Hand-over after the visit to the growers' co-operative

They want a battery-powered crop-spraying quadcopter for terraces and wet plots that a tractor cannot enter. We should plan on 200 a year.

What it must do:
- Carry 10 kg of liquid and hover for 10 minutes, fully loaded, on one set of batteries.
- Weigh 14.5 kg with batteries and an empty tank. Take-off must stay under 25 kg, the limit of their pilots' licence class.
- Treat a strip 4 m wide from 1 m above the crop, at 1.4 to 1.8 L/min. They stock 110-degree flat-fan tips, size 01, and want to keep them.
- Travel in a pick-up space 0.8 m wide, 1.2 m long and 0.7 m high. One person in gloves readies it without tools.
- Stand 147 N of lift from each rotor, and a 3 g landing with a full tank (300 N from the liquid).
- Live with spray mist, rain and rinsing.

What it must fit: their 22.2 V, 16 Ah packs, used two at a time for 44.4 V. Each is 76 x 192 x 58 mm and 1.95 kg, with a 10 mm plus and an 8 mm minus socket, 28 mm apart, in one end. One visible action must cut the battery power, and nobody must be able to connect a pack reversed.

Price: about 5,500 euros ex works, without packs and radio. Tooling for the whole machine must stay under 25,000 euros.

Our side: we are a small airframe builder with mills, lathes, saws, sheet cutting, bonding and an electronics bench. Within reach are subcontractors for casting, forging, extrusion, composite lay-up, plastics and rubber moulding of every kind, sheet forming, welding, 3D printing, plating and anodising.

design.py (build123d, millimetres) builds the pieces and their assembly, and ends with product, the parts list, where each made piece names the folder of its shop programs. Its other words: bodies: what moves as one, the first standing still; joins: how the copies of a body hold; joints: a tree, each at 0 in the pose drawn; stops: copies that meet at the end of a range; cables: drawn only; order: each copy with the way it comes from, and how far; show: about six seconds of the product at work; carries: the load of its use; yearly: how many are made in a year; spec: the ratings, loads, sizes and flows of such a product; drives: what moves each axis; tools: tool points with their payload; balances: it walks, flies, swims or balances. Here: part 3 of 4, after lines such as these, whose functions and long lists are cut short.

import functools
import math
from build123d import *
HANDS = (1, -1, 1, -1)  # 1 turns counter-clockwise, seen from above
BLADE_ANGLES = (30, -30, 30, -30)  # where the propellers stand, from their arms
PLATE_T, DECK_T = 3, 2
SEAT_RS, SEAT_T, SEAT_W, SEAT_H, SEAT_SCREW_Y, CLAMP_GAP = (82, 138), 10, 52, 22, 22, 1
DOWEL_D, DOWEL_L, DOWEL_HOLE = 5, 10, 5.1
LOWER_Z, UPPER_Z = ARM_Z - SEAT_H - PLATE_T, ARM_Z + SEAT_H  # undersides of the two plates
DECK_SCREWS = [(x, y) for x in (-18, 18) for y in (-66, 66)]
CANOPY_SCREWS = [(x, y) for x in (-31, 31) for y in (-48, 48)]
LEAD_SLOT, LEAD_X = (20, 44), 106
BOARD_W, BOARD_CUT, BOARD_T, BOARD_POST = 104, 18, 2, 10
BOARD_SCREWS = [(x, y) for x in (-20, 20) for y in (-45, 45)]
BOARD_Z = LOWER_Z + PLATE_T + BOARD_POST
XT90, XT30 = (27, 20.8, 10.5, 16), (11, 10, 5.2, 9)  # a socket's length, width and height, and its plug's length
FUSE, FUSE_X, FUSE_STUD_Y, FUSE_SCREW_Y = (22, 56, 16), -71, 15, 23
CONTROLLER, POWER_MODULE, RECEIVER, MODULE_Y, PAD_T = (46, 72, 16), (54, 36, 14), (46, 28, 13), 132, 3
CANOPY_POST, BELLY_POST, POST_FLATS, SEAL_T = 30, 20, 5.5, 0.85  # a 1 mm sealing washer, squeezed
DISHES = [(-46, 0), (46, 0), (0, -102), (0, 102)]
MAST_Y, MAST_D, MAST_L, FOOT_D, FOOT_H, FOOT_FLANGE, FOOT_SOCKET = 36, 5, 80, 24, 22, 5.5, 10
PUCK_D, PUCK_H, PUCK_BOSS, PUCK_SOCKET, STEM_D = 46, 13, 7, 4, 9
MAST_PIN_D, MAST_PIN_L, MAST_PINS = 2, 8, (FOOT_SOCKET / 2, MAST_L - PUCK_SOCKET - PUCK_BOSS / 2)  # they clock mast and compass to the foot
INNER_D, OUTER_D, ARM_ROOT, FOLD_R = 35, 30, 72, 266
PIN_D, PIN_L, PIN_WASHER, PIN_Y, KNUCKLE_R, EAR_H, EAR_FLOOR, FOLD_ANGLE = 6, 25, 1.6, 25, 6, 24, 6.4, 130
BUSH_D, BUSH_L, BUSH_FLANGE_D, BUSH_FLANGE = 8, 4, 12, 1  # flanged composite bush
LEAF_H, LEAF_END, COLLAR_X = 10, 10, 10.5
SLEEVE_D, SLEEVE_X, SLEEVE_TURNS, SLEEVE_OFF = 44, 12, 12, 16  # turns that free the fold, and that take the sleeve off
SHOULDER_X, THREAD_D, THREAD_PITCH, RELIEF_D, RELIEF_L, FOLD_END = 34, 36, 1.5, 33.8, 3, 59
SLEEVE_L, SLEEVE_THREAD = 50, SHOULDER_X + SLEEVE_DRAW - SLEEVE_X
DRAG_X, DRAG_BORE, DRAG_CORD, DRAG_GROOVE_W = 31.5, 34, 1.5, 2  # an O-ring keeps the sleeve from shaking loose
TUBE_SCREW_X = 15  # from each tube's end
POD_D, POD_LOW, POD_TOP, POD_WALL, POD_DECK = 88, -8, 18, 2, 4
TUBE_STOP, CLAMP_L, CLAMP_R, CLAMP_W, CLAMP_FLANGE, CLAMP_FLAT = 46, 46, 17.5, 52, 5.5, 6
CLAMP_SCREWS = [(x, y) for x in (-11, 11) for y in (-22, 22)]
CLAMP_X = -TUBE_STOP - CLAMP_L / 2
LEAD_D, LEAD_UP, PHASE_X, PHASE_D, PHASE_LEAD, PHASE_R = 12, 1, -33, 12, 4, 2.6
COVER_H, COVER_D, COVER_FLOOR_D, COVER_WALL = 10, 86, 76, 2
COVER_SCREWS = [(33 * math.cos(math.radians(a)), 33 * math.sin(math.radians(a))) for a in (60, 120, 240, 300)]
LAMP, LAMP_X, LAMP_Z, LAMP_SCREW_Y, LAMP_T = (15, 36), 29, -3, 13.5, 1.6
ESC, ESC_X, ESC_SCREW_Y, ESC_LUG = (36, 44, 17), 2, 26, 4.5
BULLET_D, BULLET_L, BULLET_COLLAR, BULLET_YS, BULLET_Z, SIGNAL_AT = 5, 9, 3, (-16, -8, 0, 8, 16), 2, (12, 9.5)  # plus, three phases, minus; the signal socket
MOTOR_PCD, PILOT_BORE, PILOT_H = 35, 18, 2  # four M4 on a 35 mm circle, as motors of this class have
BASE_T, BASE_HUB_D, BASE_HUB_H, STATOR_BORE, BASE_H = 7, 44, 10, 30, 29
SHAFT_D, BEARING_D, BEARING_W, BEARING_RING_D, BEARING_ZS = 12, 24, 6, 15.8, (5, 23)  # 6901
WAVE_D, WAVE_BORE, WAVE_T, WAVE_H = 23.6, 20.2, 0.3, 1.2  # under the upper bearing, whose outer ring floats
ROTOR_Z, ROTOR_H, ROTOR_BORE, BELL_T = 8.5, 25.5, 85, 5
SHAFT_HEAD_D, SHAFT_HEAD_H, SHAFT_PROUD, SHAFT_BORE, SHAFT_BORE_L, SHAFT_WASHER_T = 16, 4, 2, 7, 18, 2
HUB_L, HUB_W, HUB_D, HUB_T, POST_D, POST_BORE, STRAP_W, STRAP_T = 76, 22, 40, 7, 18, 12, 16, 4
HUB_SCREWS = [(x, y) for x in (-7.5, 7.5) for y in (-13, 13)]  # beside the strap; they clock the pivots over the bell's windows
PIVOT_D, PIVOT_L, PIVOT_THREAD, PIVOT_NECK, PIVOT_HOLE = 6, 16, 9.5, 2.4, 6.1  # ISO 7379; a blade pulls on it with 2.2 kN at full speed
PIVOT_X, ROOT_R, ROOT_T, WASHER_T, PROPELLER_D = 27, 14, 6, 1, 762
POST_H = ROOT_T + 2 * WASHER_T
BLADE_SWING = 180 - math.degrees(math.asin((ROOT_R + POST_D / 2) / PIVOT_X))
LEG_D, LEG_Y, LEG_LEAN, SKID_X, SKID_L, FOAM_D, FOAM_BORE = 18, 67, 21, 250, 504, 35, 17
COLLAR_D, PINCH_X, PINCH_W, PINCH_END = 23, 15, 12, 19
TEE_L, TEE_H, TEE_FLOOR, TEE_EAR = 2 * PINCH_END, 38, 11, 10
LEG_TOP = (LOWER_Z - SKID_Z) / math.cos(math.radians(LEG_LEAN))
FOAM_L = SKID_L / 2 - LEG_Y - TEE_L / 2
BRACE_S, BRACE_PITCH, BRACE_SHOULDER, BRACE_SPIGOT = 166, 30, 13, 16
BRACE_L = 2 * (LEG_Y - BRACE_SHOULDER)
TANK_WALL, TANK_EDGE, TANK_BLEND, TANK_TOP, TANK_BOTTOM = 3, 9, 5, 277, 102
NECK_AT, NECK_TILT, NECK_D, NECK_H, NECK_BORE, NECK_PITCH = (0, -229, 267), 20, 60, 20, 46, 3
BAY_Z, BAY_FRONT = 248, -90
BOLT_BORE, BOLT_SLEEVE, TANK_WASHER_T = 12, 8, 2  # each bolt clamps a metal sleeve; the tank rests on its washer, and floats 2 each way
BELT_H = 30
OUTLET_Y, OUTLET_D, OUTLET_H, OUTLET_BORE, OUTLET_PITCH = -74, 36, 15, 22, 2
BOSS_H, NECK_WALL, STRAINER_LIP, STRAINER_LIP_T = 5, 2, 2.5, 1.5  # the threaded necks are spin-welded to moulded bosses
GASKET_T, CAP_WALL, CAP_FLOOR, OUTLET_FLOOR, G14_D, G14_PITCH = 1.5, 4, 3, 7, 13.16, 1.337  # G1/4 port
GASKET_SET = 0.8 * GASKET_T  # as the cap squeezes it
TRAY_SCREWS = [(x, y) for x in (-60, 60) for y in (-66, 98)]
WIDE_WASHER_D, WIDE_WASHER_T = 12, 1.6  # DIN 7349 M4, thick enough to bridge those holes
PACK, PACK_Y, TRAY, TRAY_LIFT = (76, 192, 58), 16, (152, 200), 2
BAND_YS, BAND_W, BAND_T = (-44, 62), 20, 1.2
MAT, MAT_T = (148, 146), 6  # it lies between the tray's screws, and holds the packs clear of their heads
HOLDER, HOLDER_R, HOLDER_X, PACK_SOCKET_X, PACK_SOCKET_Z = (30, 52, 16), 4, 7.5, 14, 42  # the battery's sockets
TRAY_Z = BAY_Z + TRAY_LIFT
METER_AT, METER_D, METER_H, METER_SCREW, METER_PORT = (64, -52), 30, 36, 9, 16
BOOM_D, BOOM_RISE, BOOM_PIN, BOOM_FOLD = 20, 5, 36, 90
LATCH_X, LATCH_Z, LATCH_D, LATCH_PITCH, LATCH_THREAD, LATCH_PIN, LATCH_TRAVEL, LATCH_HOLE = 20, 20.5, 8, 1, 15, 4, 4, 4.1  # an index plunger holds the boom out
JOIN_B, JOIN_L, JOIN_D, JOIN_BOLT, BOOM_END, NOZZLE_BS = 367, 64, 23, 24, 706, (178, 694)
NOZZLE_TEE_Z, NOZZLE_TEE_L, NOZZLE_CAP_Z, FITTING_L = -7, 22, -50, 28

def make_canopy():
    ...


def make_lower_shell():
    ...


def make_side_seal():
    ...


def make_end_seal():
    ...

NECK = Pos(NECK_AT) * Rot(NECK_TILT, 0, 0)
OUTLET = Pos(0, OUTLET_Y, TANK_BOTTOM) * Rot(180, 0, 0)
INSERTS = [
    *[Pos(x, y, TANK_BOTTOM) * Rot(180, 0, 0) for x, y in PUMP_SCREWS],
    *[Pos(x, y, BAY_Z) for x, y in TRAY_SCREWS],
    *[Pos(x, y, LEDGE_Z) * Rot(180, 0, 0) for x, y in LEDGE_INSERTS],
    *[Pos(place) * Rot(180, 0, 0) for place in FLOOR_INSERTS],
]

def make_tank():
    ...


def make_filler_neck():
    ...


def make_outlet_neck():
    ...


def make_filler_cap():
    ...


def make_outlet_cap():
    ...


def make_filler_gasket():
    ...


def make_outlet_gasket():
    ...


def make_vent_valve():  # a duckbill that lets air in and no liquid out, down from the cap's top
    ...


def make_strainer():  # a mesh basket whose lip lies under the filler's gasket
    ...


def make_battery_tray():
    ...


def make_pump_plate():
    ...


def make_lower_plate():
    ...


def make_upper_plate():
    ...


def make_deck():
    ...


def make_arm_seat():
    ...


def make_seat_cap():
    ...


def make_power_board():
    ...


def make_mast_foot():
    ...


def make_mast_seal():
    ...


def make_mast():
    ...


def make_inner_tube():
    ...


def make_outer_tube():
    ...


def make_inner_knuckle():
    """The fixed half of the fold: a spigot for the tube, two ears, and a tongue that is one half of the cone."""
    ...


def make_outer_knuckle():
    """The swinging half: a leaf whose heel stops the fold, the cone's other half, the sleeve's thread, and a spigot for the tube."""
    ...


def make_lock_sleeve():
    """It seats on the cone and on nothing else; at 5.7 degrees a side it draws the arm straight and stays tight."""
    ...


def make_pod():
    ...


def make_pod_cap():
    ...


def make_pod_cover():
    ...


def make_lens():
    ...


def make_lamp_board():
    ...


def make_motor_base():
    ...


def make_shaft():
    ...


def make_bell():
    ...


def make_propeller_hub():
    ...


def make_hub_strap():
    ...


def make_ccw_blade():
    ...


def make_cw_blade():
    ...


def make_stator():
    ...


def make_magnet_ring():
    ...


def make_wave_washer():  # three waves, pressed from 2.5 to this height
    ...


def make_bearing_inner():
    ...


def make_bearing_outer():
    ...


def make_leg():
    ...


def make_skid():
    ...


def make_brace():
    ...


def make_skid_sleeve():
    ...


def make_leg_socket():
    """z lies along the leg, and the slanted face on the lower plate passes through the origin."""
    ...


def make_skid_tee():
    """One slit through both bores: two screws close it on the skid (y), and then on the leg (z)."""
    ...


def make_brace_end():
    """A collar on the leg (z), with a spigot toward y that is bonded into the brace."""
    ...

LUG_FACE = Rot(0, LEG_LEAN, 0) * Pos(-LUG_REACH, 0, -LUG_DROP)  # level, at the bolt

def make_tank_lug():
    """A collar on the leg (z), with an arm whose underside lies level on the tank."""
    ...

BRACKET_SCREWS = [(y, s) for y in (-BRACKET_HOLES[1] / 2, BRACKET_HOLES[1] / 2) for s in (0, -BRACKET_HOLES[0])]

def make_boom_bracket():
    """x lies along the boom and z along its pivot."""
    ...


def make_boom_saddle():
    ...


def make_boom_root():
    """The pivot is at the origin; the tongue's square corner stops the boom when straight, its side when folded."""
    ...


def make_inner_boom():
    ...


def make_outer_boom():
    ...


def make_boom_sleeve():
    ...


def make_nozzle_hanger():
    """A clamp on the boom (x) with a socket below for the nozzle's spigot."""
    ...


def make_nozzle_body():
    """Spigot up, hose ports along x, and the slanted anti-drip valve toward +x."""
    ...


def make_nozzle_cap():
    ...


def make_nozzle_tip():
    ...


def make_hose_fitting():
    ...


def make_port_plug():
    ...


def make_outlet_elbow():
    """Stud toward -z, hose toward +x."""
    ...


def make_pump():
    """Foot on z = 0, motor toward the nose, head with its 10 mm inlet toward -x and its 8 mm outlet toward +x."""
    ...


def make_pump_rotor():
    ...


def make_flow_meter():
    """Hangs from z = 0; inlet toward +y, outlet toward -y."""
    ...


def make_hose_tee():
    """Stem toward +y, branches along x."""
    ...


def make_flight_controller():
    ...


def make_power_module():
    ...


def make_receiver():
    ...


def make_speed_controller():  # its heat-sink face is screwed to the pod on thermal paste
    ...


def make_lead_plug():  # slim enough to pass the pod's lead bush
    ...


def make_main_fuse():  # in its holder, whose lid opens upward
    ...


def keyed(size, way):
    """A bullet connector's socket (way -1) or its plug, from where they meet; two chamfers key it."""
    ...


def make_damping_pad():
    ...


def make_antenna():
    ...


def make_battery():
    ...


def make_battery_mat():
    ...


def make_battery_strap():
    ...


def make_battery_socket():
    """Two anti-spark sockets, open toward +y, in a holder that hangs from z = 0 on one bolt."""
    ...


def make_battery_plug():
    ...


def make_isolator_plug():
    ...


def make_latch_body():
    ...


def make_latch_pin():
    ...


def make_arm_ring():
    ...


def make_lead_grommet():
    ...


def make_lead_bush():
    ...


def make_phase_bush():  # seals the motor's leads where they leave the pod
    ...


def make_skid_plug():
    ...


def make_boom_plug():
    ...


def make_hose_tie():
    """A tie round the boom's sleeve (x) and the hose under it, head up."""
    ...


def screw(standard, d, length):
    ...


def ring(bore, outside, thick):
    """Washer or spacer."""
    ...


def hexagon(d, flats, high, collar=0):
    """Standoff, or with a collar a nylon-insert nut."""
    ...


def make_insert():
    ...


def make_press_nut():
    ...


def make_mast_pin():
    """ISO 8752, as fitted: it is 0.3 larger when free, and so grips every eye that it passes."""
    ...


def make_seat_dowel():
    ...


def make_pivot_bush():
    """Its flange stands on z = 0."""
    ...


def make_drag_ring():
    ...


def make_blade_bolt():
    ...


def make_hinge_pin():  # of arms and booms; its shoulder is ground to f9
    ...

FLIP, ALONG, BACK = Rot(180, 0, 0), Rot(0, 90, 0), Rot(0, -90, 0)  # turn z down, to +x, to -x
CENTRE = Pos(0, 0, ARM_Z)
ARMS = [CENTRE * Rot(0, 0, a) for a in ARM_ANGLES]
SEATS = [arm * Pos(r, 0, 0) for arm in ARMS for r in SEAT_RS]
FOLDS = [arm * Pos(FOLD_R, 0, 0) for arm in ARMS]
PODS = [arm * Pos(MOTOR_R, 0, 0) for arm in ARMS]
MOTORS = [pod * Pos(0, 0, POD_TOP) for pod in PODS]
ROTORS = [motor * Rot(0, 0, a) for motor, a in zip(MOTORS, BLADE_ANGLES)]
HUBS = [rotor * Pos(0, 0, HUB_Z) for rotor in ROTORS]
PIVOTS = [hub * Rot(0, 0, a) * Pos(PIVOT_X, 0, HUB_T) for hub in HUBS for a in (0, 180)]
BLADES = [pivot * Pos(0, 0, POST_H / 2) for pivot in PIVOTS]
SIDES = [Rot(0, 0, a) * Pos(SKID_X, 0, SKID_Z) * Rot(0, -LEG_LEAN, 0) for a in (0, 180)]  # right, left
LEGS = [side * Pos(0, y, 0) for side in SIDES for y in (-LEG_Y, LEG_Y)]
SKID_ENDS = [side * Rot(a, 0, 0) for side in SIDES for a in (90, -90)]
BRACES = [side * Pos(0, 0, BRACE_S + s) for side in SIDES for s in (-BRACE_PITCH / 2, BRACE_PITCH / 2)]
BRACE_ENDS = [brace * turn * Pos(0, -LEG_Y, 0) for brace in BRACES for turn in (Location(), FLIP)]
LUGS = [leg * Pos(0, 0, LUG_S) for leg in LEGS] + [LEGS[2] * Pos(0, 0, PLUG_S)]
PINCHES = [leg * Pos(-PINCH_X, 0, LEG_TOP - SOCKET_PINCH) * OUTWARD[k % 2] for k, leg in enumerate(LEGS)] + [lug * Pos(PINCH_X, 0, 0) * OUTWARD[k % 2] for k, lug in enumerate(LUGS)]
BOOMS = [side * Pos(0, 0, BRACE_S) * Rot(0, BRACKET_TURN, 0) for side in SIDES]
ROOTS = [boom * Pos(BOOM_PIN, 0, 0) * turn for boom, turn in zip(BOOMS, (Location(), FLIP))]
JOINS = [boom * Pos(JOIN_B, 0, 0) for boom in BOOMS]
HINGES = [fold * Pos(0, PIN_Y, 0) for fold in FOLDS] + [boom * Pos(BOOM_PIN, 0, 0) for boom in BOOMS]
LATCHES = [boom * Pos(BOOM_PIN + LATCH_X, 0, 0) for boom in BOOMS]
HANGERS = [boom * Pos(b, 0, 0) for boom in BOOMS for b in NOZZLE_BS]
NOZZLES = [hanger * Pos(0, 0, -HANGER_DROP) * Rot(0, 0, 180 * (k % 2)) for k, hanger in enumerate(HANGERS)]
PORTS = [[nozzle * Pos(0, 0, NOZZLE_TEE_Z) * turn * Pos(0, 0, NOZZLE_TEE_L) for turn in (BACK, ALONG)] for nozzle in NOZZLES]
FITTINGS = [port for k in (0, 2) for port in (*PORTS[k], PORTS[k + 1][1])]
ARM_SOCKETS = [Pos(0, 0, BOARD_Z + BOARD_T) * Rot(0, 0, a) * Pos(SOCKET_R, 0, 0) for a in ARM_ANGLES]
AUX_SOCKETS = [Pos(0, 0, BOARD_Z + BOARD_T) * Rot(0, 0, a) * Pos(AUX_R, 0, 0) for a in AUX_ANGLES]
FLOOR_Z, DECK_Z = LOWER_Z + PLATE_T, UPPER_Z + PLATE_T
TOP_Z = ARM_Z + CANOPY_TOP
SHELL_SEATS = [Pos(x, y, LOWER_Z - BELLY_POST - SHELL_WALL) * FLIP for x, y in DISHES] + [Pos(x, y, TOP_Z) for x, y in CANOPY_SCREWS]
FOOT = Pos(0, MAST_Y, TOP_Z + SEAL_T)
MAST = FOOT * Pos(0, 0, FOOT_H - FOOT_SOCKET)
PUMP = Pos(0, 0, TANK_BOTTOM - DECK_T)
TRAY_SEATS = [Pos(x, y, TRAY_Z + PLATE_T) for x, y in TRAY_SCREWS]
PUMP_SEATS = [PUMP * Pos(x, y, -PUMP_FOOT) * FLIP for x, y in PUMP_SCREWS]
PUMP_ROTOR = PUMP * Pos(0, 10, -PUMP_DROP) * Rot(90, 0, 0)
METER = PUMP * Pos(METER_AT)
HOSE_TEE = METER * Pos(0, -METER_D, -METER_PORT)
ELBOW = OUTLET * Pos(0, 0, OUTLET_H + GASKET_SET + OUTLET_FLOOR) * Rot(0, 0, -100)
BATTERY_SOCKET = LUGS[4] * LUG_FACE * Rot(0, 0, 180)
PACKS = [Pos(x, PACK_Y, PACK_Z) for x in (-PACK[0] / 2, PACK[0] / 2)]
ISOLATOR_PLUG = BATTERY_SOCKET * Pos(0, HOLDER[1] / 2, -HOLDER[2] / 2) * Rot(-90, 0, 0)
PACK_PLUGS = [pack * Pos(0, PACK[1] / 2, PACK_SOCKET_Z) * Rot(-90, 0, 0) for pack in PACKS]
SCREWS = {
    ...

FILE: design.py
    "Knuckle screw": ("ISO7380", 3, 4, [fold * turn * Pos(FOLD_END + TUBE_SCREW_X, 0, OUTER_D / 2) for fold in FOLDS for turn in (Location(), FLIP)]),
    "Clamp screw": ("ISO4762", 3, 12, [pod * Pos(CLAMP_X + x, y, CLAMP_GAP / 2 + CLAMP_FLANGE) for pod in PODS for x, y in CLAMP_SCREWS]),
    "Locating screw": ("ISO7380", 3, 4, [pod * turn * Pos(CLAMP_X, 0, POD_TOP) for pod in PODS for turn in (Location(), FLIP)]),
    "Motor screw": ("ISO10642", 4, 12, [motor * Pos(0, 0, -POD_DECK) * Rot(0, 0, a) * Pos(MOTOR_PCD / 2, 0, 0) * FLIP for motor in MOTORS for a in range(45, 360, 90)]),
    "Controller screw": ("ISO7380", 3, 8, [motor * Pos(0, y, -POD_DECK - ESC_LUG) * FLIP for motor in MOTORS for y in (-ESC_SCREW_Y, ESC_SCREW_Y)]),
    "Lamp screw": ("ISO7380", 3, 6, [pod * Pos(LAMP_X, y, LAMP_Z - LAMP_T) * FLIP for pod in PODS for y in (-LAMP_SCREW_Y, LAMP_SCREW_Y)]),
    "Cover screw": ("ISO7380", 3, 16, [pod * Pos(x, y, POD_LOW - COVER_H) * FLIP for pod in PODS for x, y in COVER_SCREWS]),
    "Shaft screw": ("ISO7380", 5, 10, [rotor * Pos(0, 0, BEARING_ZS[0] - SHAFT_WASHER_T) * FLIP for rotor in ROTORS]),
    "Hub screw": ("ISO10642", 3, 12, [hub * Pos(x, y, HUB_T) for hub in HUBS for x, y in HUB_SCREWS]),
    "Tank bolt": ("ISO4762", 5, 40, [lug * LUG_FACE * Pos(0, 0, -BELT_H - TANK_WASHER_T) * FLIP for lug in LUGS[:4]]),
    "Plug bolt": ("ISO7380", 5, 25, [BATTERY_SOCKET * Pos(0, 0, -HOLDER[2]) * FLIP]),
    "Tray screw": ("ISO7380", 4, 12, [seat * Pos(0, 0, WIDE_WASHER_T) for seat in TRAY_SEATS]),
    "Pump screw": ("ISO7380", 4, 12, [seat * Pos(0, 0, WIDE_WASHER_T) for seat in PUMP_SEATS]),
    "Meter screw": ("ISO7380", 3, 8, [METER * Pos(x, 0, DECK_T) for x in (-METER_SCREW, METER_SCREW)]),
}


def screws(name):
    standard, d, length, places = SCREWS[name]
    return [place * screw(standard, d, length) for place in places]


def at_all(places, piece):
    return [place * piece for place in places]


if __name__ == "__main__":
    hinge_pins = [hinge * Pos(0, 0, EAR_H / 2 + PIN_WASHER - PIN_L) for hinge in HINGES]
    assembly = Compound(children=[
        Pos(0, 0, LOWER_Z) * make_lower_plate(),  # Lower plate-1
        Pos(0, 0, UPPER_Z) * make_upper_plate(),  # Upper plate-1
        Pos(0, 0, DECK_Z) * make_deck(),  # Deck-1
        *at_all(SEATS, make_arm_seat()),  # Arm seat
        *at_all(SEATS, make_seat_cap()),  # Seat cap
        *at_all([seat * turn * Pos(0, 0, -SEAT_H - PLATE_T) for turn in (Location(), FLIP) for seat in SEATS], make_seat_dowel()),  # Seat dowel
        CENTRE * make_canopy(),  # Canopy-1
        CENTRE * make_lower_shell(),  # Lower shell-1
        *at_all([CENTRE, CENTRE * Rot(0, 0, 180)], make_side_seal()),  # Side seal
        *at_all([CENTRE, CENTRE * Rot(0, 0, 180)], make_end_seal()),  # End seal
        *at_all(SHELL_SEATS, ring(3.2, 8, 1)),  # Sealing washer
        *at_all([Pos(x, 0, LOWER_Z) for x in (-LEAD_X, LEAD_X)], make_lead_grommet()),  # Lead grommet
        *at_all([Pos(x, y, LOWER_Z - BELLY_POST) for x, y in DISHES], hexagon(3, POST_FLATS, BELLY_POST)),  # Shell post
        *at_all([Pos(x, y, DECK_Z + DECK_T) for x, y in CANOPY_SCREWS], hexagon(3, POST_FLATS, CANOPY_POST)),  # Canopy post
        *at_all([Pos(x, y, FLOOR_Z) for x, y in BOARD_SCREWS], hexagon(3, POST_FLATS, BOARD_POST)),  # Board post
        *at_all([Pos(x, y, UPPER_Z) * FLIP for x, y in DECK_SCREWS], make_press_nut()),  # Press nut
        Pos(0, 0, BOARD_Z) * make_power_board(),  # Power board-1
        *at_all(ARM_SOCKETS, keyed(XT90, -1)),  # Arm socket
        *at_all(ARM_SOCKETS, keyed(XT90, 1)),  # Arm plug
        *at_all(AUX_SOCKETS, keyed(XT30, -1)),  # Aux socket
        *at_all(AUX_SOCKETS, keyed(XT30, 1)),  # Aux plug
        Pos(FUSE_X, 0, FLOOR_Z) * make_main_fuse(),  # Main fuse-1
        Pos(0, -MODULE_Y, FLOOR_Z) * make_power_module(),  # Power module-1
        Pos(0, MODULE_Y, FLOOR_Z) * make_receiver(),  # Receiver-1
        Pos(0, 0, DECK_Z + DECK_T) * make_damping_pad(),  # Damping pad-1
        Pos(0, 0, DECK_Z + DECK_T + PAD_T) * make_flight_controller(),  # Flight controller-1
        Pos(0, MAST_Y, TOP_Z) * make_mast_seal(),  # Mast seal-1
        FOOT * make_mast_foot(),  # Mast foot-1
        MAST * make_mast(),  # Mast-1
        MAST * Pos(0, 0, MAST_L - PUCK_SOCKET) * make_antenna(),  # Antenna-1
        *at_all([MAST * Pos(0, 0, z) * ALONG for z in MAST_PINS], make_mast_pin()),  # Mast pin
        *at_all([arm * Pos(ARM_ROOT, 0, 0) * ALONG for arm in ARMS], make_inner_tube()),  # Inner tube
        *at_all(ARMS, make_arm_ring()),  # Arm ring
        *at_all(FOLDS, make_inner_knuckle()),  # Inner knuckle
        *at_all(FOLDS, make_outer_knuckle()),  # Outer knuckle
        *at_all(hinge_pins[:4], make_hinge_pin()),  # Fold pin
        *at_all([hinge * turn * Pos(0, 0, LEAF_H / 2) for hinge in HINGES for turn in (Location(), FLIP)], make_pivot_bush()),  # Pivot bush
        *at_all([hinge * Pos(0, 0, EAR_H / 2) for hinge in HINGES], ring(6.4, 12, PIN_WASHER)),  # Pivot washer
        *at_all([hinge * Pos(0, 0, -EAR_H / 2) * FLIP for hinge in HINGES], hexagon(5, 8, 6.2, 1.5)),  # Pivot nut
        *at_all([fold * Pos(DRAG_X, 0, 0) * ALONG for fold in FOLDS], make_drag_ring()),  # Drag ring
        *at_all([fold * Pos(SLEEVE_X, 0, 0) * ALONG for fold in FOLDS], make_lock_sleeve()),  # Lock sleeve
        *at_all([fold * Pos(FOLD_END, 0, 0) * ALONG for fold in FOLDS], make_outer_tube()),  # Outer tube
        *at_all(PODS, make_pod()),  # Pod
        *at_all([pod * Pos(-TUBE_STOP, 0, LEAD_UP) for pod in PODS], make_lead_bush()),  # Lead bush
        *at_all([motor * Pos(PHASE_X, 0, 0) for motor in MOTORS], make_phase_bush()),  # Phase bush
        *at_all([pod * Pos(CLAMP_X, 0, 0) for pod in PODS], make_pod_cap()),  # Pod cap
        *at_all([pod * Pos(0, 0, POD_LOW) for pod in PODS], make_pod_cover()),  # Pod cover
        *at_all([pod * Pos(0, 0, POD_LOW) for pod in PODS[1:3]], lens := make_lens()),  # Green lens
        *at_all([pod * Pos(0, 0, POD_LOW) for pod in PODS[::3]], lens),  # Amber lens
        *at_all([pod * Pos(LAMP_X, 0, LAMP_Z) * FLIP for pod in PODS], make_lamp_board()),  # Lamp board
        *at_all([motor * Pos(0, 0, -POD_DECK) * FLIP for motor in MOTORS], make_speed_controller()),  # Speed controller
        *at_all([pod * Pos(ESC_X - ESC[0] / 2, y, BULLET_Z) * BACK for pod in PODS for y in BULLET_YS], make_lead_plug()),  # Lead plug
        *at_all(MOTORS, make_motor_base()),  # Motor base
        *at_all([motor * Pos(0, 0, BASE_HUB_H) for motor in MOTORS], make_stator()),  # Stator
        *at_all([motor * Pos(0, 0, z) for motor in MOTORS for z in BEARING_ZS], make_bearing_outer()),  # Bearing outer ring
        *at_all([motor * Pos(0, 0, BEARING_ZS[1] - WAVE_H) for motor in MOTORS], make_wave_washer()),  # Wave washer
        *at_all([rotor * Pos(0, 0, z) for rotor in ROTORS for z in BEARING_ZS], make_bearing_inner()),  # Bearing inner ring
        *at_all([rotor * Pos(0, 0, BEARING_ZS[0] + BEARING_W) for rotor in ROTORS], ring(SHAFT_D + 0.1, 15, BEARING_ZS[1] - BEARING_ZS[0] - BEARING_W)),  # Bearing spacer
        *at_all(ROTORS, make_shaft()),  # Shaft
        *at_all([rotor * Pos(0, 0, BEARING_ZS[0] - SHAFT_WASHER_T) for rotor in ROTORS], ring(5.3, 15, SHAFT_WASHER_T)),  # Shaft washer
        *at_all(ROTORS, make_bell()),  # Bell
        *at_all([rotor * Pos(0, 0, ROTOR_Z) for rotor in ROTORS], make_magnet_ring()),  # Magnet ring
        *at_all(HUBS, make_propeller_hub()),  # Propeller hub
        *at_all([hub * Pos(0, 0, HUB_T + POST_H) for hub in HUBS], make_hub_strap()),  # Hub strap
        *at_all(BLADES[0:2] + BLADES[4:6], make_ccw_blade()),  # CCW blade
        *at_all(BLADES[2:4] + BLADES[6:8], make_cw_blade()),  # CW blade
        *at_all([pivot * Pos(0, 0, z) for pivot in PIVOTS for z in (0, POST_H - WASHER_T)], ring(6.4, HUB_W, WASHER_T)),  # Blade washer
        *at_all([pivot * Pos(0, 0, POST_H + STRAP_T - PIVOT_L) for pivot in PIVOTS], make_blade_bolt()),  # Blade bolt
        *at_all([pivot * Pos(0, 0, -HUB_T) * FLIP for pivot in PIVOTS], hexagon(5, 8, 6.2, 1.5)),  # Blade nut
        *at_all([leg * Pos(0, 0, LEG_TOP) for leg in LEGS], make_leg_socket()),  # Leg socket
        *at_all([leg * Pos(0, 0, TEE_FLOOR) for leg in LEGS], make_leg()),  # Leg
        *at_all(LEGS, make_skid_tee()),  # Skid tee
        *at_all([end * Pos(0, 0, -SKID_L / 2) for end in SKID_ENDS[::2]], make_skid()),  # Skid
        *at_all([end * Pos(0, 0, SKID_L / 2 - FOAM_L) for end in SKID_ENDS], make_skid_sleeve()),  # Skid sleeve
        *at_all([end * Pos(0, 0, SKID_L / 2) for end in SKID_ENDS], make_skid_plug()),  # Skid plug
        *at_all([brace * Rot(90, 0, 0) * Pos(0, 0, -BRACE_L / 2) for brace in BRACES], make_brace()),  # Brace
        *at_all(BRACE_ENDS, make_brace_end()),  # Brace end
        *at_all(LUGS, make_tank_lug()),  # Tank lug
        *at_all([pinch * Pos(0, 0, -PINCH_W / 2) * FLIP for pinch in PINCHES], hexagon(3, 5.5, 4, 1.6)),  # Pinch nut
        Location() * make_tank(),  # Tank-1
        *at_all(INSERTS, make_insert()),  # Tank insert
        *at_all([lug * LUG_FACE * Pos(0, 0, -BELT_H - TANK_WASHER_T) for lug in LUGS[:4]], ring(5.5, 18, TANK_WASHER_T)),  # Tank washer
        *at_all([lug * LUG_FACE * Pos(0, 0, -BELT_H) for lug in LUGS[:4]], ring(5.3, BOLT_SLEEVE, BELT_H)),  # Tank sleeve
        NECK * make_filler_neck(),  # Filler neck-1
        OUTLET * make_outlet_neck(),  # Outlet neck-1
        NECK * make_filler_cap(),  # Filler cap-1
        NECK * Pos(0, 0, NECK_H + GASKET_SET + CAP_FLOOR) * make_vent_valve(),  # Vent valve-1
        NECK * Pos(0, 0, NECK_H) * make_filler_gasket(),  # Filler gasket-1
        NECK * Pos(0, 0, NECK_H) * make_strainer(),  # Strainer-1
        OUTLET * make_outlet_cap(),  # Outlet cap-1
        OUTLET * Pos(0, 0, OUTLET_H) * make_outlet_gasket(),  # Outlet gasket-1
        ELBOW * make_outlet_elbow(),  # Outlet elbow-1
        Pos(0, 0, TANK_BOTTOM) * make_pump_plate(),  # Pump plate-1
        PUMP * make_pump(),  # Pump-1
        PUMP_ROTOR * make_pump_rotor(),  # Pump rotor-1
        *at_all(PUMP_SEATS, ring(4.3, WIDE_WASHER_D, WIDE_WASHER_T)),  # Pump washer
        METER * make_flow_meter(),  # Flow meter-1
        HOSE_TEE * make_hose_tee(),  # Hose tee-1
        *at_all([Pos(x, y, BAY_Z) for x, y in TRAY_SCREWS], ring(4.3, WIDE_WASHER_D, TRAY_LIFT)),  # Tray spacer
        Pos(0, PACK_Y, TRAY_Z) * make_battery_tray(),  # Battery tray-1
        *at_all(TRAY_SEATS, ring(4.3, WIDE_WASHER_D, WIDE_WASHER_T)),  # Tray washer
        Pos(0, PACK_Y, TRAY_Z + PLATE_T) * make_battery_mat(),  # Battery mat-1
        *at_all(PACKS, make_battery()),  # Battery
        *at_all([Pos(0, y, TRAY_Z) for y in BAND_YS], make_battery_strap()),  # Battery strap
        BATTERY_SOCKET * make_battery_socket(),  # Battery socket-1
        *at_all(PACK_PLUGS, make_battery_plug()),  # Battery plug
        ISOLATOR_PLUG * make_isolator_plug(),  # Isolator plug-1
        *at_all(BOOMS, make_boom_bracket()),  # Boom bracket
        *at_all([side * Pos(0, y, BRACE_S) for side in SIDES for y, _ in BRACKET_SCREWS[::2]], make_boom_saddle()),  # Boom saddle
        *at_all(ROOTS, make_boom_root()),  # Boom root
        *at_all(hinge_pins[4:], make_hinge_pin()),  # Boom pin
        *at_all([latch * Pos(0, 0, LATCH_Z) for latch in LATCHES], make_latch_body()),  # Latch body
        *at_all([latch * Pos(0, 0, LATCH_Z) for latch in LATCHES], make_latch_pin()),  # Latch pin
        *at_all([latch * Pos(0, 0, EAR_H / 2) for latch in LATCHES], hexagon(LATCH_D, 13, 4)),  # Latch nut
        *at_all([join * BACK for join in JOINS], make_inner_boom()),  # Inner boom
        *at_all([join * ALONG for join in JOINS], make_outer_boom()),  # Outer boom
        *at_all([join * ALONG for join in JOINS], make_boom_sleeve()),  # Boom sleeve
        *at_all([join * Pos(x, 0, -JOIN_D / 2) * FLIP for join in JOINS for x in (-JOIN_BOLT, JOIN_BOLT)], hexagon(3, 5.5, 4, 1.6)),  # Boom nut

        *at_all(JOINS, make_hose_tie()),  # Hose tie
        *at_all([boom * Pos(BOOM_END, 0, 0) * ALONG for boom in BOOMS], make_boom_plug()),  # Boom plug
        *at_all(HANGERS, make_nozzle_hanger()),  # Nozzle hanger
        *at_all(NOZZLES, make_nozzle_body()),  # Nozzle body
        *at_all([nozzle * Pos(0, 0, NOZZLE_CAP_Z) for nozzle in NOZZLES], make_nozzle_cap()),  # Nozzle cap
        *at_all([nozzle * Pos(0, 0, NOZZLE_CAP_Z) for nozzle in NOZZLES], make_nozzle_tip()),  # Nozzle tip
        *at_all(FITTINGS, make_hose_fitting()),  # Hose fitting
        *at_all([PORTS[1][0], PORTS[3][0]], make_port_plug()),  # Port plug
        *screws("Seat screw"),  # Seat screw
        *screws("Cap screw"),  # Cap screw
        *screws("Plate screw"),  # Plate screw
        *screws("Fuse screw"),  # Fuse screw
        *screws("Post screw"),  # Post screw
        *screws("Board screw"),  # Board screw
        *screws("Shell screw"),  # Shell screw
        *screws("Deck screw"),  # Deck screw
        *screws("Mast screw"),  # Mast screw
        *screws("Socket screw"),  # Socket screw
        *screws("Socket pinch screw"),  # Socket pinch screw
        *screws("Tee screw"),  # Tee screw
        *screws("Brace screw"),  # Brace screw
        *screws("Lug screw"),  # Lug screw
        *screws("Saddle screw"),  # Saddle screw
        *screws("Boom bolt"),  # Boom bolt
        *screws("Hanger screw"),  # Hanger screw
        *screws("Nozzle screw"),  # Nozzle screw
        *screws("Tube screw"),  # Tube screw
        *screws("Knuckle screw"),  # Knuckle screw
        *screws("Clamp screw"),  # Clamp screw
        *screws("Locating screw"),  # Locating screw
        *screws("Motor screw"),  # Motor screw
        *screws("Controller screw"),  # Controller screw
        *screws("Lamp screw"),  # Lamp screw
        *screws("Cover screw"),  # Cover screw
        *screws("Shaft screw"),  # Shaft screw
        *screws("Hub screw"),  # Hub screw
        *screws("Tank bolt"),  # Tank bolt
        *screws("Plug bolt"),  # Plug bolt
        *screws("Tray screw"),  # Tray screw
        *screws("Pump screw"),  # Pump screw
        *screws("Meter screw"),  # Meter screw
    ])


# ---------------------------------------------------------------- product
def point(place, *local):
    """Where a point of that place lies in the product."""
    return [round(v, 3) for v in (place * Pos(*local or (0, 0, 0))).position]


def way(place, *local):
    """Where a direction of that place points: its z, if none is given."""
    return [round(v, 6) for v in (place * Pos(*local or (0, 0, 1))).position - place.position]


def named(name, numbers):
    return [f"{name}-{n}" for n in numbers]


def share(name, k, each):
    """The copies of a piece that the k-th of several like groups takes."""
    return named(name, range((k - 1) * each + 1, k * each + 1))


def put(copies, direction, travel):
    return {"put": [copies] if isinstance(copies, str) else copies, "from": list(direction), "travel": travel}


def driven(name, k=1, each=None):
    """Steps that drive these screws in, those that point the same way together."""
    _, _, length, places = SCREWS[name]
    steps = {}
    for copy in share(name, k, each or len(places)):
        steps.setdefault(tuple(way(places[int(copy.rpartition("-")[2]) - 1])), []).append(copy)
    return [put(copies, direction, length + 3) for direction, copies in steps.items()]


def group(name, first, *steps):
    return {"group": name, "steps": [{"put": [first] if isinstance(first, str) else first}, *steps]}


def thread(male, d, pitch, start, end):
    return {"male": male, "d": d, "pitch": pitch, "from": list(start), "to": list(end)}


def made(name, material, finish, **more):
    return {name: {"folder": name.lower().replace(" ", "_"), "material": material, "finish": finish, **more}}


def bought(name, sold_as, finish, material, grams, **more):
    return {name: {"bought": sold_as, "finish": finish, "material": material, "grams": grams, **more}}


def post(name, length):
    return bought(name, f"hexagon standoff M3 x {length}, female-female, 5.5 across flats", "aluminium", "aluminium", round(length * 0.052, 1), threads=[thread(False, 3, 0.5, (0, 0, 0), (0, 0, length))])


ABOVE, BELOW, FOUR, TWO = (0, 0, 1), (0, 0, -1), range(1, 5), (1, 2)
ALLOY, STRONG, BLACK, LAMINATE, CARBON, NATURAL = "aluminium 6061-T6", "aluminium 7075-T6", "black anodised", "phenolic laminate", "#1d1e21 plastic", "#f1eee8 plastic"
NOZZLE = "anti-drip nozzle on a 12 mm spigot, with diaphragm valve, 100 mesh strainer, bayonet cap and 110-01 flat fan tip"  # the four give 1.2 to 2 L/min at 1.8 to 4.9 bar
MOTOR = "frameless brushless outer-rotor motor 8118, 100 KV, 36 slots and 42 poles, 44.4 V"
PUMP_UNIT = "diaphragm pump with brushless motor, driver and 5 bar bypass valve, 48 V 60 W, 5 L/min, push-in ports 10 and 8 mm"
LATCH = f"index plunger M{LATCH_D}x{LATCH_PITCH}, pin {LATCH_PIN}, travel {LATCH_TRAVEL}, no rest position"
STRIP = "sponge rubber T strip 8 x 3, self-adhesive, cut to length"
BLADE_NAMES = [f"{'CCW' if hand > 0 else 'CW'} blade-{k // 2 * 2 + j}" for k, hand in enumerate(HANDS) for j in TWO]
LENSES = ["Amber lens-1", "Green lens-1", "Green lens-2", "Amber lens-2"]
BATTERY_PLUGS = named("Battery plug", TWO)
DOWELLED = list(zip(share("Seat dowel", 1, 16), share("Arm seat", 1, 8) + share("Seat cap", 1, 8)))

pieces = {
    **{k: v for name in ("Lower plate", "Upper plate", "Deck", "Battery tray", "Pump plate") for k, v in made(name, LAMINATE, CARBON).items()},
    **{k: v for name in ("Inner tube", "Outer tube", "Leg", "Skid", "Brace", "Inner boom", "Outer boom", "Boom bracket", "Boom saddle", "Boom root") for k, v in made(name, STRONG, BLACK).items()},
    **{k: v for name in ("Mast", "Arm seat", "Seat cap", "Mast foot", "Inner knuckle", "Pod", "Pod cap", "Motor base", "Hub strap",
                         "Leg socket", "Skid tee", "Brace end", "Tank lug", "Boom sleeve", "Nozzle hanger") for k, v in made(name, ALLOY, BLACK).items()},
    **made("Outer knuckle", ALLOY, BLACK, threads=[thread(True, THREAD_D, THREAD_PITCH, (SHOULDER_X + RELIEF_L, 0, 0), (FOLD_END, 0, 0))]),
    **made("Lock sleeve", ALLOY, BLACK, threads=[thread(False, THREAD_D, THREAD_PITCH, (0, 0, SLEEVE_THREAD), (0, 0, SLEEVE_L))]),
    **made("Bell", ALLOY, "aluminium"),
    **made("Propeller hub", ALLOY, "aluminium"),
    **made("Shaft", "stainless steel 303", "stainless steel"),
    **made("Canopy", "ASA", "#dc2433 plastic"),
    **made("Lower shell", "ASA", "#dc2433 plastic"),
    **made("Pod cover", "ASA", "black plastic"),
    **made("Green lens", "PC", "#2fe6b0 plastic", folder="lens"),
    **made("Amber lens", "PC", "#f0964a plastic", folder="lens"),
    **made("Skid sleeve", "foam", "#2b3036 rubber"),
    **made("Tank", "HDPE", NATURAL),
    **made("Filler neck", "HDPE", NATURAL, threads=[thread(True, NECK_D, NECK_PITCH, (0, 0, BOSS_H), (0, 0, NECK_H))]),
    **made("Outlet neck", "HDPE", NATURAL, threads=[thread(True, OUTLET_D, OUTLET_PITCH, (0, 0, BOSS_H), (0, 0, OUTLET_H))]),
    **made("Filler cap", "HDPE", NATURAL, threads=[thread(False, NECK_D, NECK_PITCH, (0, 0, BOSS_H + 1.5), (0, 0, NECK_H - 3))]),
    **made("Outlet cap", "HDPE", NATURAL, threads=[thread(False, OUTLET_D, OUTLET_PITCH, (0, 0, BOSS_H + 1.5), (0, 0, OUTLET_H - 3))]),
    **made("Filler gasket", "rubber EPDM", "black rubber"),
    **made("Outlet gasket", "rubber EPDM", "black rubber"),
    **made("Mast seal", "rubber EPDM", "black rubber"),
    **made("Power board", "FR4", "black plastic"),
    **made("Lamp board", "FR4", "white plastic"),
    **bought("Stator", MOTOR, "copper", "electrical steel and copper", 310),
    **bought("Magnet ring", MOTOR, "#26282c paint", "steel and NdFeB", 133),
    **bought("Speed controller", "potted field-oriented speed controller 12S 80 A, with 5 mm bullet sockets and 12 V lamp output", "black plastic", "potted board", 85),
    **bought("CCW blade", "folding propeller blade 30 x 9 inch, counter-clockwise", "#3a3c40 plastic", "carbon composite", 62),
    **bought("CW blade", "folding propeller blade 30 x 9 inch, clockwise", "#3a3c40 plastic", "carbon composite", 62),
    **bought("Flight controller", "flight controller for sprayers 5 V 3 W, with gyros, accelerometers and barometer", "grey paint", "aluminium", 70),
    **bought("Power module", "power module 12S to 5 V 3 A, with voltage sensing", "black plastic", "ABS", 40),
    **bought("Receiver", "radio receiver 2.4 GHz 5 V", "black plastic", "ABS", 17),
    **bought("Antenna", "satellite antenna puck with compass 5 V", "#4a2c34 plastic", "ABS", 35),
    **bought("Damping pad", "double-sided damping foam tape 3 mm", "grey rubber", "foam", 2),
    **bought("Lead plug", "bullet plug 5 mm 100 A, with its sleeve", "brass", "gold-plated brass", 1.2),
    **bought("Arm socket", "XT90PW board socket 90 A", "yellow plastic", "PA6", 8),
    **bought("Arm plug", "XT90 plug 90 A", "yellow plastic", "PA6", 7),
    **bought("Aux socket", "XT30PW board socket 15 A", "yellow plastic", "PA6", 2),
    **bought("Aux plug", "XT30 plug 15 A", "yellow plastic", "PA6", 1),
    **bought("Battery", "lithium polymer pack 6S 22.2 V 16 Ah 25C, with bullet sockets (plus 10 mm, minus 8 mm), balance socket and thermistor", "#b9c2cc plastic", "lithium polymer", 1950),
    **bought("Battery strap", "hook-and-loop strap 20 mm", "black fabric", "fabric", 9),
    **bought("Battery socket", "anti-spark bullet sockets 300 A, plus 10 mm and minus 8 mm, two in a holder", "black plastic", "PA6", 40),
    **bought("Battery plug", "two-pole bullet plug 300 A, plus 10 mm and minus 8 mm, 28 mm apart, insulated", "black plastic", "PA6", 22),
    **bought("Isolator plug", "two-pole bullet plug 300 A, plus 10 mm and minus 8 mm, 15 mm apart, shrouded", "black plastic", "PA6", 28),
    **bought("Main fuse", "bolt-down fuse 300 A 58 V, in its holder", "black plastic", "PA6-GF30", 32, threads=[thread(False, 3, 0.5, (0, y, 0), (0, y, 7)) for y in (-FUSE_SCREW_Y, FUSE_SCREW_Y)]),
    **bought("Arm ring", "rubber grommet, bore 35, for a 40 mm hole", "black rubber", "rubber EPDM", 7),
    **bought("Lead grommet", "oval rubber grommet for a 20 x 44 slot in 3 mm plate", "black rubber", "rubber EPDM", 2),
    **bought("Lead bush", "rubber cable bush for a 12 mm hole", "black rubber", "rubber EPDM", 0.3),
    **bought("Phase bush", "rubber cable bush for a 12 mm hole, three ways", "black rubber", "rubber EPDM", 0.5),
    **bought("Vent valve", "duckbill vent valve for a 5 mm hole, opens inward at 5 mbar", "white rubber", "silicone", 0.3),
    **bought("Sealing washer", "rubber washer 3.2 x 8 x 1", "black rubber", "rubber EPDM", 0.1),
    **bought("Side seal", STRIP, "black rubber", "foam", 1),
    **bought("End seal", STRIP, "black rubber", "foam", 1.5),
    **bought("Battery mat", f"self-adhesive anti-slip mat {MAT_T} mm, neoprene sponge", "black rubber", "foam", 49),
    **bought("Skid plug", "tube end plug for tube dia. 18 x 1", "#8a7668 rubber", "TPE", 2),
    **bought("Boom plug", "tube end plug for tube dia. 20 x 1", "black rubber", "TPE", 2),
    **bought("Hose tie", "cable tie 3.6 x 150", "black plastic", "PA6", 1),
    **bought("Strainer", "filler strainer basket 45 mm, 50 mesh", "white plastic", "PP", 6),
    **bought("Pump", PUMP_UNIT, "black plastic", "PP", 260),
    **bought("Pump rotor", PUMP_UNIT, "#26282c paint", "steel", 70),
    **bought("Flow meter", "turbine flow meter 0.3 to 6 L/min, 5 V, 8 mm push-in ports", "black plastic", "acetal", 35, threads=[thread(False, 3, 0.5, (x, 0, 0), (x, 0, -7)) for x in (-METER_SCREW, METER_SCREW)]),
    **bought("Hose tee", "push-in stem tee, 8 mm stem, 6 mm tube", "black plastic", "acetal", 6),
    **bought("Outlet elbow", "push-in elbow G1/4, 10 mm tube, swivelling", "black plastic", "acetal and brass", 22, threads=[thread(True, G14_D, G14_PITCH, (0, 0, 0), (0, 0, -OUTLET_FLOOR))]),
    **bought("Nozzle body", NOZZLE, "black plastic", "PP", 24, threads=[thread(False, 8, 1, (s * NOZZLE_TEE_L, 0, NOZZLE_TEE_Z), (s * 12, 0, NOZZLE_TEE_Z)) for s in (1, -1)]),
    **bought("Nozzle cap", NOZZLE, "#17a05a plastic", "PP", 5),
    **bought("Nozzle tip", NOZZLE, "#17a05a plastic", "acetal", 2),
    **bought("Hose fitting", "push-in fitting M8 x 1, 6 mm tube", "#55555a paint", "nickel-plated brass", 9, threads=[thread(True, 8, 1, (0, 0, 0), (0, 0, -7))]),
    **bought("Port plug", "screw plug M8 x 1", "nickel", "nickel-plated brass", 5, threads=[thread(True, 8, 1, (0, 0, 0), (0, 0, -7))]),
    **bought("Shaft washer", "heavy washer DIN 7349 M5, 5.3 x 15 x 2", "stainless steel", "stainless steel", 2.4),
    **bought("Tank washer", "extra large washer ISO 7094 M5, 5.5 x 18 x 2", "blackened steel", "stainless steel", 3.6),
    **bought("Bearing spacer", "spacer sleeve 12.1 x 15 x 12", "aluminium", "aluminium", 2),
    **bought("Tray spacer", f"spacer sleeve 4.3 x {WIDE_WASHER_D} x {TRAY_LIFT}", "aluminium", "aluminium", 0.5),
    **{k: v for name in ("Tray washer", "Pump washer") for k, v in bought(name, f"heavy washer DIN 7349 M4, 4.3 x {WIDE_WASHER_D} x {WIDE_WASHER_T}", "blackened steel", "stainless steel", 1.2).items()},
    **bought("Tank sleeve", f"aluminium round spacer M5 x {BELT_H}, plain, outside {BOLT_SLEEVE}", "aluminium", "aluminium", 2.3),
    **bought("Blade washer", "plastic washer M6, 6.4 x 22 x 1, large, nylon", "white plastic", "PA6", 0.4),
    **bought("Wave washer", "bearing wave washer for a 24 mm seat, 20.2 x 23.6 x 0.3, 30 N", "blackened steel", "spring steel", 0.3, flexible=True),
    **bought("Blade bolt", "shoulder screw 6 x 16, M5, ISO 7379, 12.9, zinc flake ISO 10683", "black zinc flake steel", "alloy steel 12.9", 7.3, threads=[thread(True, 5, 0.8, (0, 0, -PIVOT_NECK), (0, 0, -PIVOT_THREAD))]),
    **{k: v for name in ("Fold pin", "Boom pin") for k, v in bought(name, f"shoulder screw {PIN_D} x {PIN_L}, M5, ISO 7379, 12.9, zinc flake ISO 10683", "black zinc flake steel", "alloy steel 12.9", 9.3,
                                                                  threads=[thread(True, 5, 0.8, (0, 0, -PIVOT_NECK), (0, 0, -PIVOT_THREAD))]).items()},
    **bought("Pivot bush", f"flanged composite bush {PIN_D} x {BUSH_D} x {BUSH_L}, flange {BUSH_FLANGE_D}", "tin-plated steel", "mild steel strip with sintered bronze and PTFE lining", 1.1),
    **bought("Latch body", LATCH, "zinc steel", "steel", 6, threads=[thread(True, LATCH_D, LATCH_PITCH, (0, 0, -1), (0, 0, -LATCH_THREAD))]),
    **bought("Latch pin", LATCH, "black plastic", "hardened steel and PA6", 6),
    **bought("Mast pin", f"slotted spring pin ISO 8752 {MAST_PIN_D} x {MAST_PIN_L}, non-magnetic", "stainless steel", "stainless steel A2", 0.1),
    **bought("Press nut", "broaching nut M3 for laminate, knurled shank", "stainless steel", "stainless steel", 0.3, threads=[thread(False, 3, 0.5, (0, 0, -1.5), (0, 0, 1.5))]),
    **post("Shell post", BELLY_POST), **post("Canopy post", CANOPY_POST), **post("Board post", BOARD_POST),
    **{name: {"bought": sold_as} for name, sold_as in {
        "Bearing outer ring": "BEARING 6901", "Bearing inner ring": "BEARING 6901", "Drag ring": f"ORING {DRAG_BORE}x{DRAG_CORD}",
        "Blade nut": "ISO7040 M5", "Pivot nut": "ISO7040 M5", "Pivot washer": "ISO7089 M6", "Boom nut": "ISO10511 M3", "Pinch nut": "ISO10511 M3", "Latch nut": f"ISO4035 M{LATCH_D}x{LATCH_PITCH}",
        "Seat dowel": f"ISO2338 {DOWEL_D}x{DOWEL_L}", "Tank insert": "INSERT M4x6"}.items()},
    **{name: {"bought": f"{standard} M{d}x{length}", "finish": "black stainless steel", "material": "stainless steel A2"} for name, (standard, d, length, _) in SCREWS.items()},
}
pieces["Drag ring"].update(material="rubber EPDM")

bodies, joins, joints, stops, drives = {"frame": []}, [], [], [], []
ACROSS = {f"rotor {k}": 90 - angle for k, angle in zip(FOUR, BLADE_ANGLES)}  # propellers square to their arms
for k, fold, motor in zip(FOUR, FOLDS, MOTORS):
    ahead = (k - 2) % 4 + 1  # the arms fold one behind the other round the body
    bodies[f"arm {k}"] = [*[f"{name}-{k}" for name in ("Outer knuckle", "Drag ring", "Outer tube", "Pod", "Lead bush", "Phase bush", "Pod cap", "Pod cover", "Lamp board", "Speed controller", "Motor base", "Wave washer", "Stator")], LENSES[k - 1],
                          *share("Pivot bush", k, 2), *share("Knuckle screw", k, 2), *share("Lead plug", k, 5),
                          *share("Bearing outer ring", k, 2), *share("Clamp screw", k, 4), *share("Locating screw", k, 2), *share("Motor screw", k, 4), *share("Controller screw", k, 2), *share("Lamp screw", k, 2), *share("Cover screw", k, 4)]
    bodies[f"sleeve {k}"] = [f"Lock sleeve-{k}"]
    bodies[f"rotor {k}"] = [*[f"{name}-{k}" for name in ("Bell", "Magnet ring", "Shaft", "Bearing spacer", "Shaft washer", "Shaft screw", "Propeller hub", "Hub strap")],
                            *share("Bearing inner ring", k, 2), *share("Hub screw", k, 4), *share("Blade bolt", k, 2), *share("Blade nut", k, 2), *share("Blade washer", k, 4)]
    joins += [[f"{a}-{k}", f"{b}-{k}", how] for a, b, how in (
        ("Inner knuckle", "Inner tube", "glue"), ("Outer knuckle", "Outer tube", "glue"), ("Arm ring", "Inner tube", "press"), ("Pod", "Outer tube", "clamp"), ("Pod cap", "Outer tube", "clamp"),
        ("Stator", "Motor base", "glue"), ("Magnet ring", "Bell", "press"), ("Shaft", "Bell", "press"), ("Lead bush", "Pod", "press"), ("Phase bush", "Pod", "press"),
        ("Shaft screw", "Shaft", "glue"),  # thread locker
        ("Arm plug", "Arm socket", "press"))]  # plugged in, and pulled out by hand
    joins += [[LENSES[k - 1], f"Pod cover-{k}", "glue"], [f"Arm socket-{k}", "Power board-1", "solder"], [f"Bearing outer ring-{2 * k - 1}", f"Motor base-{k}", "press"],
              *[[bush, f"Outer knuckle-{k}", "press"] for bush in share("Pivot bush", k, 2)],
              *[[plug, f"Speed controller-{k}", "press"] for plug in share("Lead plug", k, 5)],  # plugged in
              *[[half, f"Inner tube-{k}", "clamp"] for half in share("Arm seat", k, 2) + share("Seat cap", k, 2)]]
    joints += [
        {"name": f"fold {k}", "type": "hinge", "on": "frame", "moves": f"arm {k}", "at": point(fold, 0, PIN_Y, 0), "axis": ABOVE, "range": [0, FOLD_ANGLE],
         "after": {**ACROSS, f"lock {k}": 360 * SLEEVE_TURNS, f"lock {ahead}": 360 * SLEEVE_TURNS, f"fold {ahead}": 90},
         "holds_by": [f"Lock sleeve-{k}", f"Inner knuckle-{k}"]},  # the sleeve holds the arm straight; folded, only the drag that the pin's nut sets holds it
        {"name": f"lock {k}", "type": "screw", "on": f"arm {k}", "moves": f"sleeve {k}", "at": point(fold), "axis": way(fold, 1, 0, 0), "pitch": THREAD_PITCH, "range": [0, 360 * SLEEVE_OFF], "comes_out": True,
         "holds_by": [f"Drag ring-{k}", f"Lock sleeve-{k}"]},
        {"name": f"rotor {k}", "type": "hinge", "on": f"arm {k}", "moves": f"rotor {k}", "at": point(motor), "axis": ABOVE}]
    stops += [{"joint": f"fold {k}", "at": end, "between": [f"Outer knuckle-{k}", f"Inner knuckle-{k}"]} for end in (0, FOLD_ANGLE)] + [{"joint": f"lock {k}", "at": 0, "between": [f"Lock sleeve-{k}", f"Inner knuckle-{k}"]}]
    drives.append({"joint": f"rotor {k}", "by": [f"Stator-{k}", f"Magnet ring-{k}"], "rated": 2.5, "peak": 6, "speed": 4440 * 6})  # 0.095 N m an ampere; the speed is that without load
for j, (name, place) in enumerate(zip(BLADE_NAMES, BLADES), 1):
    bodies[f"blade {j}"] = [name]
    joints.append({"name": f"blade {j}", "type": "hinge", "on": f"rotor {(j + 1) // 2}", "moves": f"blade {j}", "at": point(place), "axis": ABOVE, "range": [-round(BLADE_SWING, 1), round(BLADE_SWING, 1)], "holds_by": [f"Blade washer-{2 * j}", name]})
    stops += [{"joint": f"blade {j}", "at": end, "between": [name, f"Propeller hub-{(j + 1) // 2}"]} for end in joints[-1]["range"]]
for k, root in zip(TWO, ROOTS):
    bodies[f"boom {k}"] = [*[f"{name}-{k}" for name in ("Boom root", "Inner boom", "Outer boom", "Boom sleeve", "Hose tie", "Boom plug", "Port plug")], *share("Hose fitting", k, 3), *share("Pivot bush", 4 + k, 2),
                           *[copy for name in ("Boom bolt", "Boom nut", "Nozzle hanger", "Hanger screw", "Nozzle screw", "Nozzle body", "Nozzle cap", "Nozzle tip") for copy in share(name, k, 2)]]
    bodies[f"latch {k}"] = [f"Latch pin-{k}"]
    joints += [
        {"name": f"boom {k}", "type": "hinge", "on": "frame", "moves": f"boom {k}", "at": point(root), "axis": way(root), "range": [0, BOOM_FOLD], "after": {f"latch {k}": LATCH_TRAVEL},
         "holds_by": [f"Latch pin-{k}", f"Boom root-{k}"]},  # the latch holds the boom out; folded, only the drag that the pin's nut sets holds it
        {"name": f"latch {k}", "type": "slide", "on": "frame", "moves": f"latch {k}", "at": point(LATCHES[k - 1]), "axis": way(LATCHES[k - 1]), "range": [0, LATCH_TRAVEL], "holds_by": [f"Latch body-{k}", f"Latch pin-{k}"]}]
    stops += [{"joint": f"boom {k}", "at": end, "between": [f"Boom root-{k}", f"Boom bracket-{k}"]} for end in (0, BOOM_FOLD)]
    joins += [*[[bush, f"Boom root-{k}", "press"] for bush in share("Pivot bush", 4 + k, 2)], *[[f"{name}-{k}", "Lower shell-1", "glue"] for name in ("Side seal", "End seal")],
              *[[f"Nozzle body-{n}", f"Nozzle hanger-{n}", "press"] for n in (2 * k - 1, 2 * k)],
              [f"Boom root-{k}", f"Inner boom-{k}", "glue"], [f"Boom plug-{k}", f"Outer boom-{k}", "press"], [f"Hose tie-{k}", f"Boom sleeve-{k}", "tie"], [f"Nozzle hanger-{2 * k - 1}", f"Inner boom-{k}", "clamp"],
              [f"Nozzle hanger-{2 * k}", f"Outer boom-{k}", "clamp"], [f"Aux socket-{k}", "Power board-1", "solder"], [f"Lead grommet-{k}", "Lower plate-1", "press"],
              [f"Aux plug-{k}", f"Aux socket-{k}", "press"],  # plugged in
              *[[f"Battery strap-{k}", held, "tie"] for held in ["Battery tray-1", *named("Battery", TWO)]],  # closed by hook and loop
              *[[jaw, brace, "clamp"] for jaw in [f"Boom bracket-{k}", *share("Boom saddle", k, 2)] for brace in share("Brace", k, 2)]]
for k in FOUR:
    side = (k + 1) // 2
    joins += [[f"{name}-{k}", f"Leg-{k}", "clamp"] for name in ("Leg socket", "Skid tee", "Tank lug")] + [[f"Skid tee-{k}", f"Skid-{side}", "clamp"], [f"Skid sleeve-{k}", f"Skid-{side}", "press"], [f"Skid plug-{k}", f"Skid-{side}", "press"], [f"Press nut-{k}", "Upper plate-1", "press"]]
    joins += [pair for end, leg in zip(share("Brace end", k, 2), share("Leg", side, 2)) for pair in ([end, f"Brace-{k}", "glue"], [end, leg, "clamp"])]
joins += [
    ["Tank lug-5", "Leg-3", "clamp"], ["Mast-1", "Mast foot-1", "glue"], ["Antenna-1", "Mast-1", "glue"], ["Filler neck-1", "Tank-1", "weld"], ["Outlet neck-1", "Tank-1", "weld"],
    *[[unit, base, "glue"] for unit, base in (("Power module-1", "Lower plate-1"), ("Receiver-1", "Lower plate-1"), ("Damping pad-1", "Deck-1"), ("Flight controller-1", "Damping pad-1"), ("Battery mat-1", "Battery tray-1"))],  # adhesive tape
    *[[pin, "Mast-1", "press"] for pin in named("Mast pin", TWO)], *[[dowel, half, "press"] for dowel, half in DOWELLED],
    *[[plug, socket, "press"] for plug, socket in zip(BATTERY_PLUGS, named("Battery", TWO))], ["Isolator plug-1", "Battery socket-1", "press"],  # plugged in, and pulled out by hand
    ["Vent valve-1", "Filler cap-1", "press"],  # buttoned in behind its bead
    ["Hose tee-1", "Flow meter-1", "press"],  # held by the port's collet
    *[[insert, "Tank-1", "press"] for insert in share("Tank insert", 1, len(INSERTS))],  # knurled, and set with heat
]
bodies["pump rotor"] = ["Pump rotor-1"]
joints.append({"name": "pump", "type": "hinge", "on": "frame", "moves": "pump rotor", "at": point(PUMP_ROTOR), "axis": way(PUMP_ROTOR)})
drives.append({"joint": "pump", "by": ["Pump-1", "Pump rotor-1"], "rated": 0.12, "peak": 0.25, "speed": 3600 * 6})


def pinched(name, numbers, first):
    """Steps that close these collars: each screw from outside, and its nut; first: where their places begin."""
    return [step for n in numbers for step in (*driven(name, n, 1), put(f"Pinch nut-{first + n}", way(PINCHES[first + n - 1], 0, 0, -1), 10))]


def bush_steps(n):
    """The two bushes of the n-th hinge."""
    return [put(bush, way(HINGES[n - 1], 0, 0, side), 6) for bush, side in zip(share("Pivot bush", n, 2), (1, -1))]


def pin_steps(n, pin):
    """Washer, pin and nut of the n-th hinge."""
    up, down = way(HINGES[n - 1]), way(HINGES[n - 1], 0, 0, -1)
    return [put(f"Pivot washer-{n}", up, 5), put(pin, up, 38), put(f"Pivot nut-{n}", down, 12)]


def gear_steps(k):
    """One side of the landing gear, with its boom bracket."""
    side = SIDES[k - 1]
    up, out, inward, ends = way(side), way(side, 1, 0, 0), way(side, -1, 0, 0), [way(end) for end in SKID_ENDS[2 * k - 2:2 * k]]
    return [
        *[group(f"brace {b}", f"Brace-{b}", *[put(copy, end, 20) for copy, end in zip(share("Brace end", b, 2), ends)]) for b in (2 * k - 1, 2 * k)],
        group(f"gear {k}", f"Skid-{k}",
              *[put(copy, end, travel) for name, travel in (("Skid tee", 210), ("Skid sleeve", 170), ("Skid plug", 15)) for copy, end in zip(share(name, k, 2), ends)],
              put(share("Leg", k, 2), up, 30), *driven("Tee screw", k, 4), put(f"@brace {2 * k - 1}", up, 260), put(f"@brace {2 * k}", up, 230), *driven("Brace screw", k, 4),
              put(share("Tank lug", k, 2), up, 170), *pinched("Lug screw", (2 * k - 1, 2 * k), 4), put(f"Boom bracket-{k}", out, 15), put(share("Boom saddle", k, 2), inward, 15), *driven("Saddle screw", k, 4),
              *[put("Tank lug-5", up, 90), *pinched("Lug screw", [5], 4), put("Battery socket-1", BELOW, 10), *driven("Plug bolt")] * (k - 1)),
        put(f"@gear {k}", way(side, 0, 0, -1), 40), *pinched("Socket pinch screw", (2 * k - 1, 2 * k), 0)]
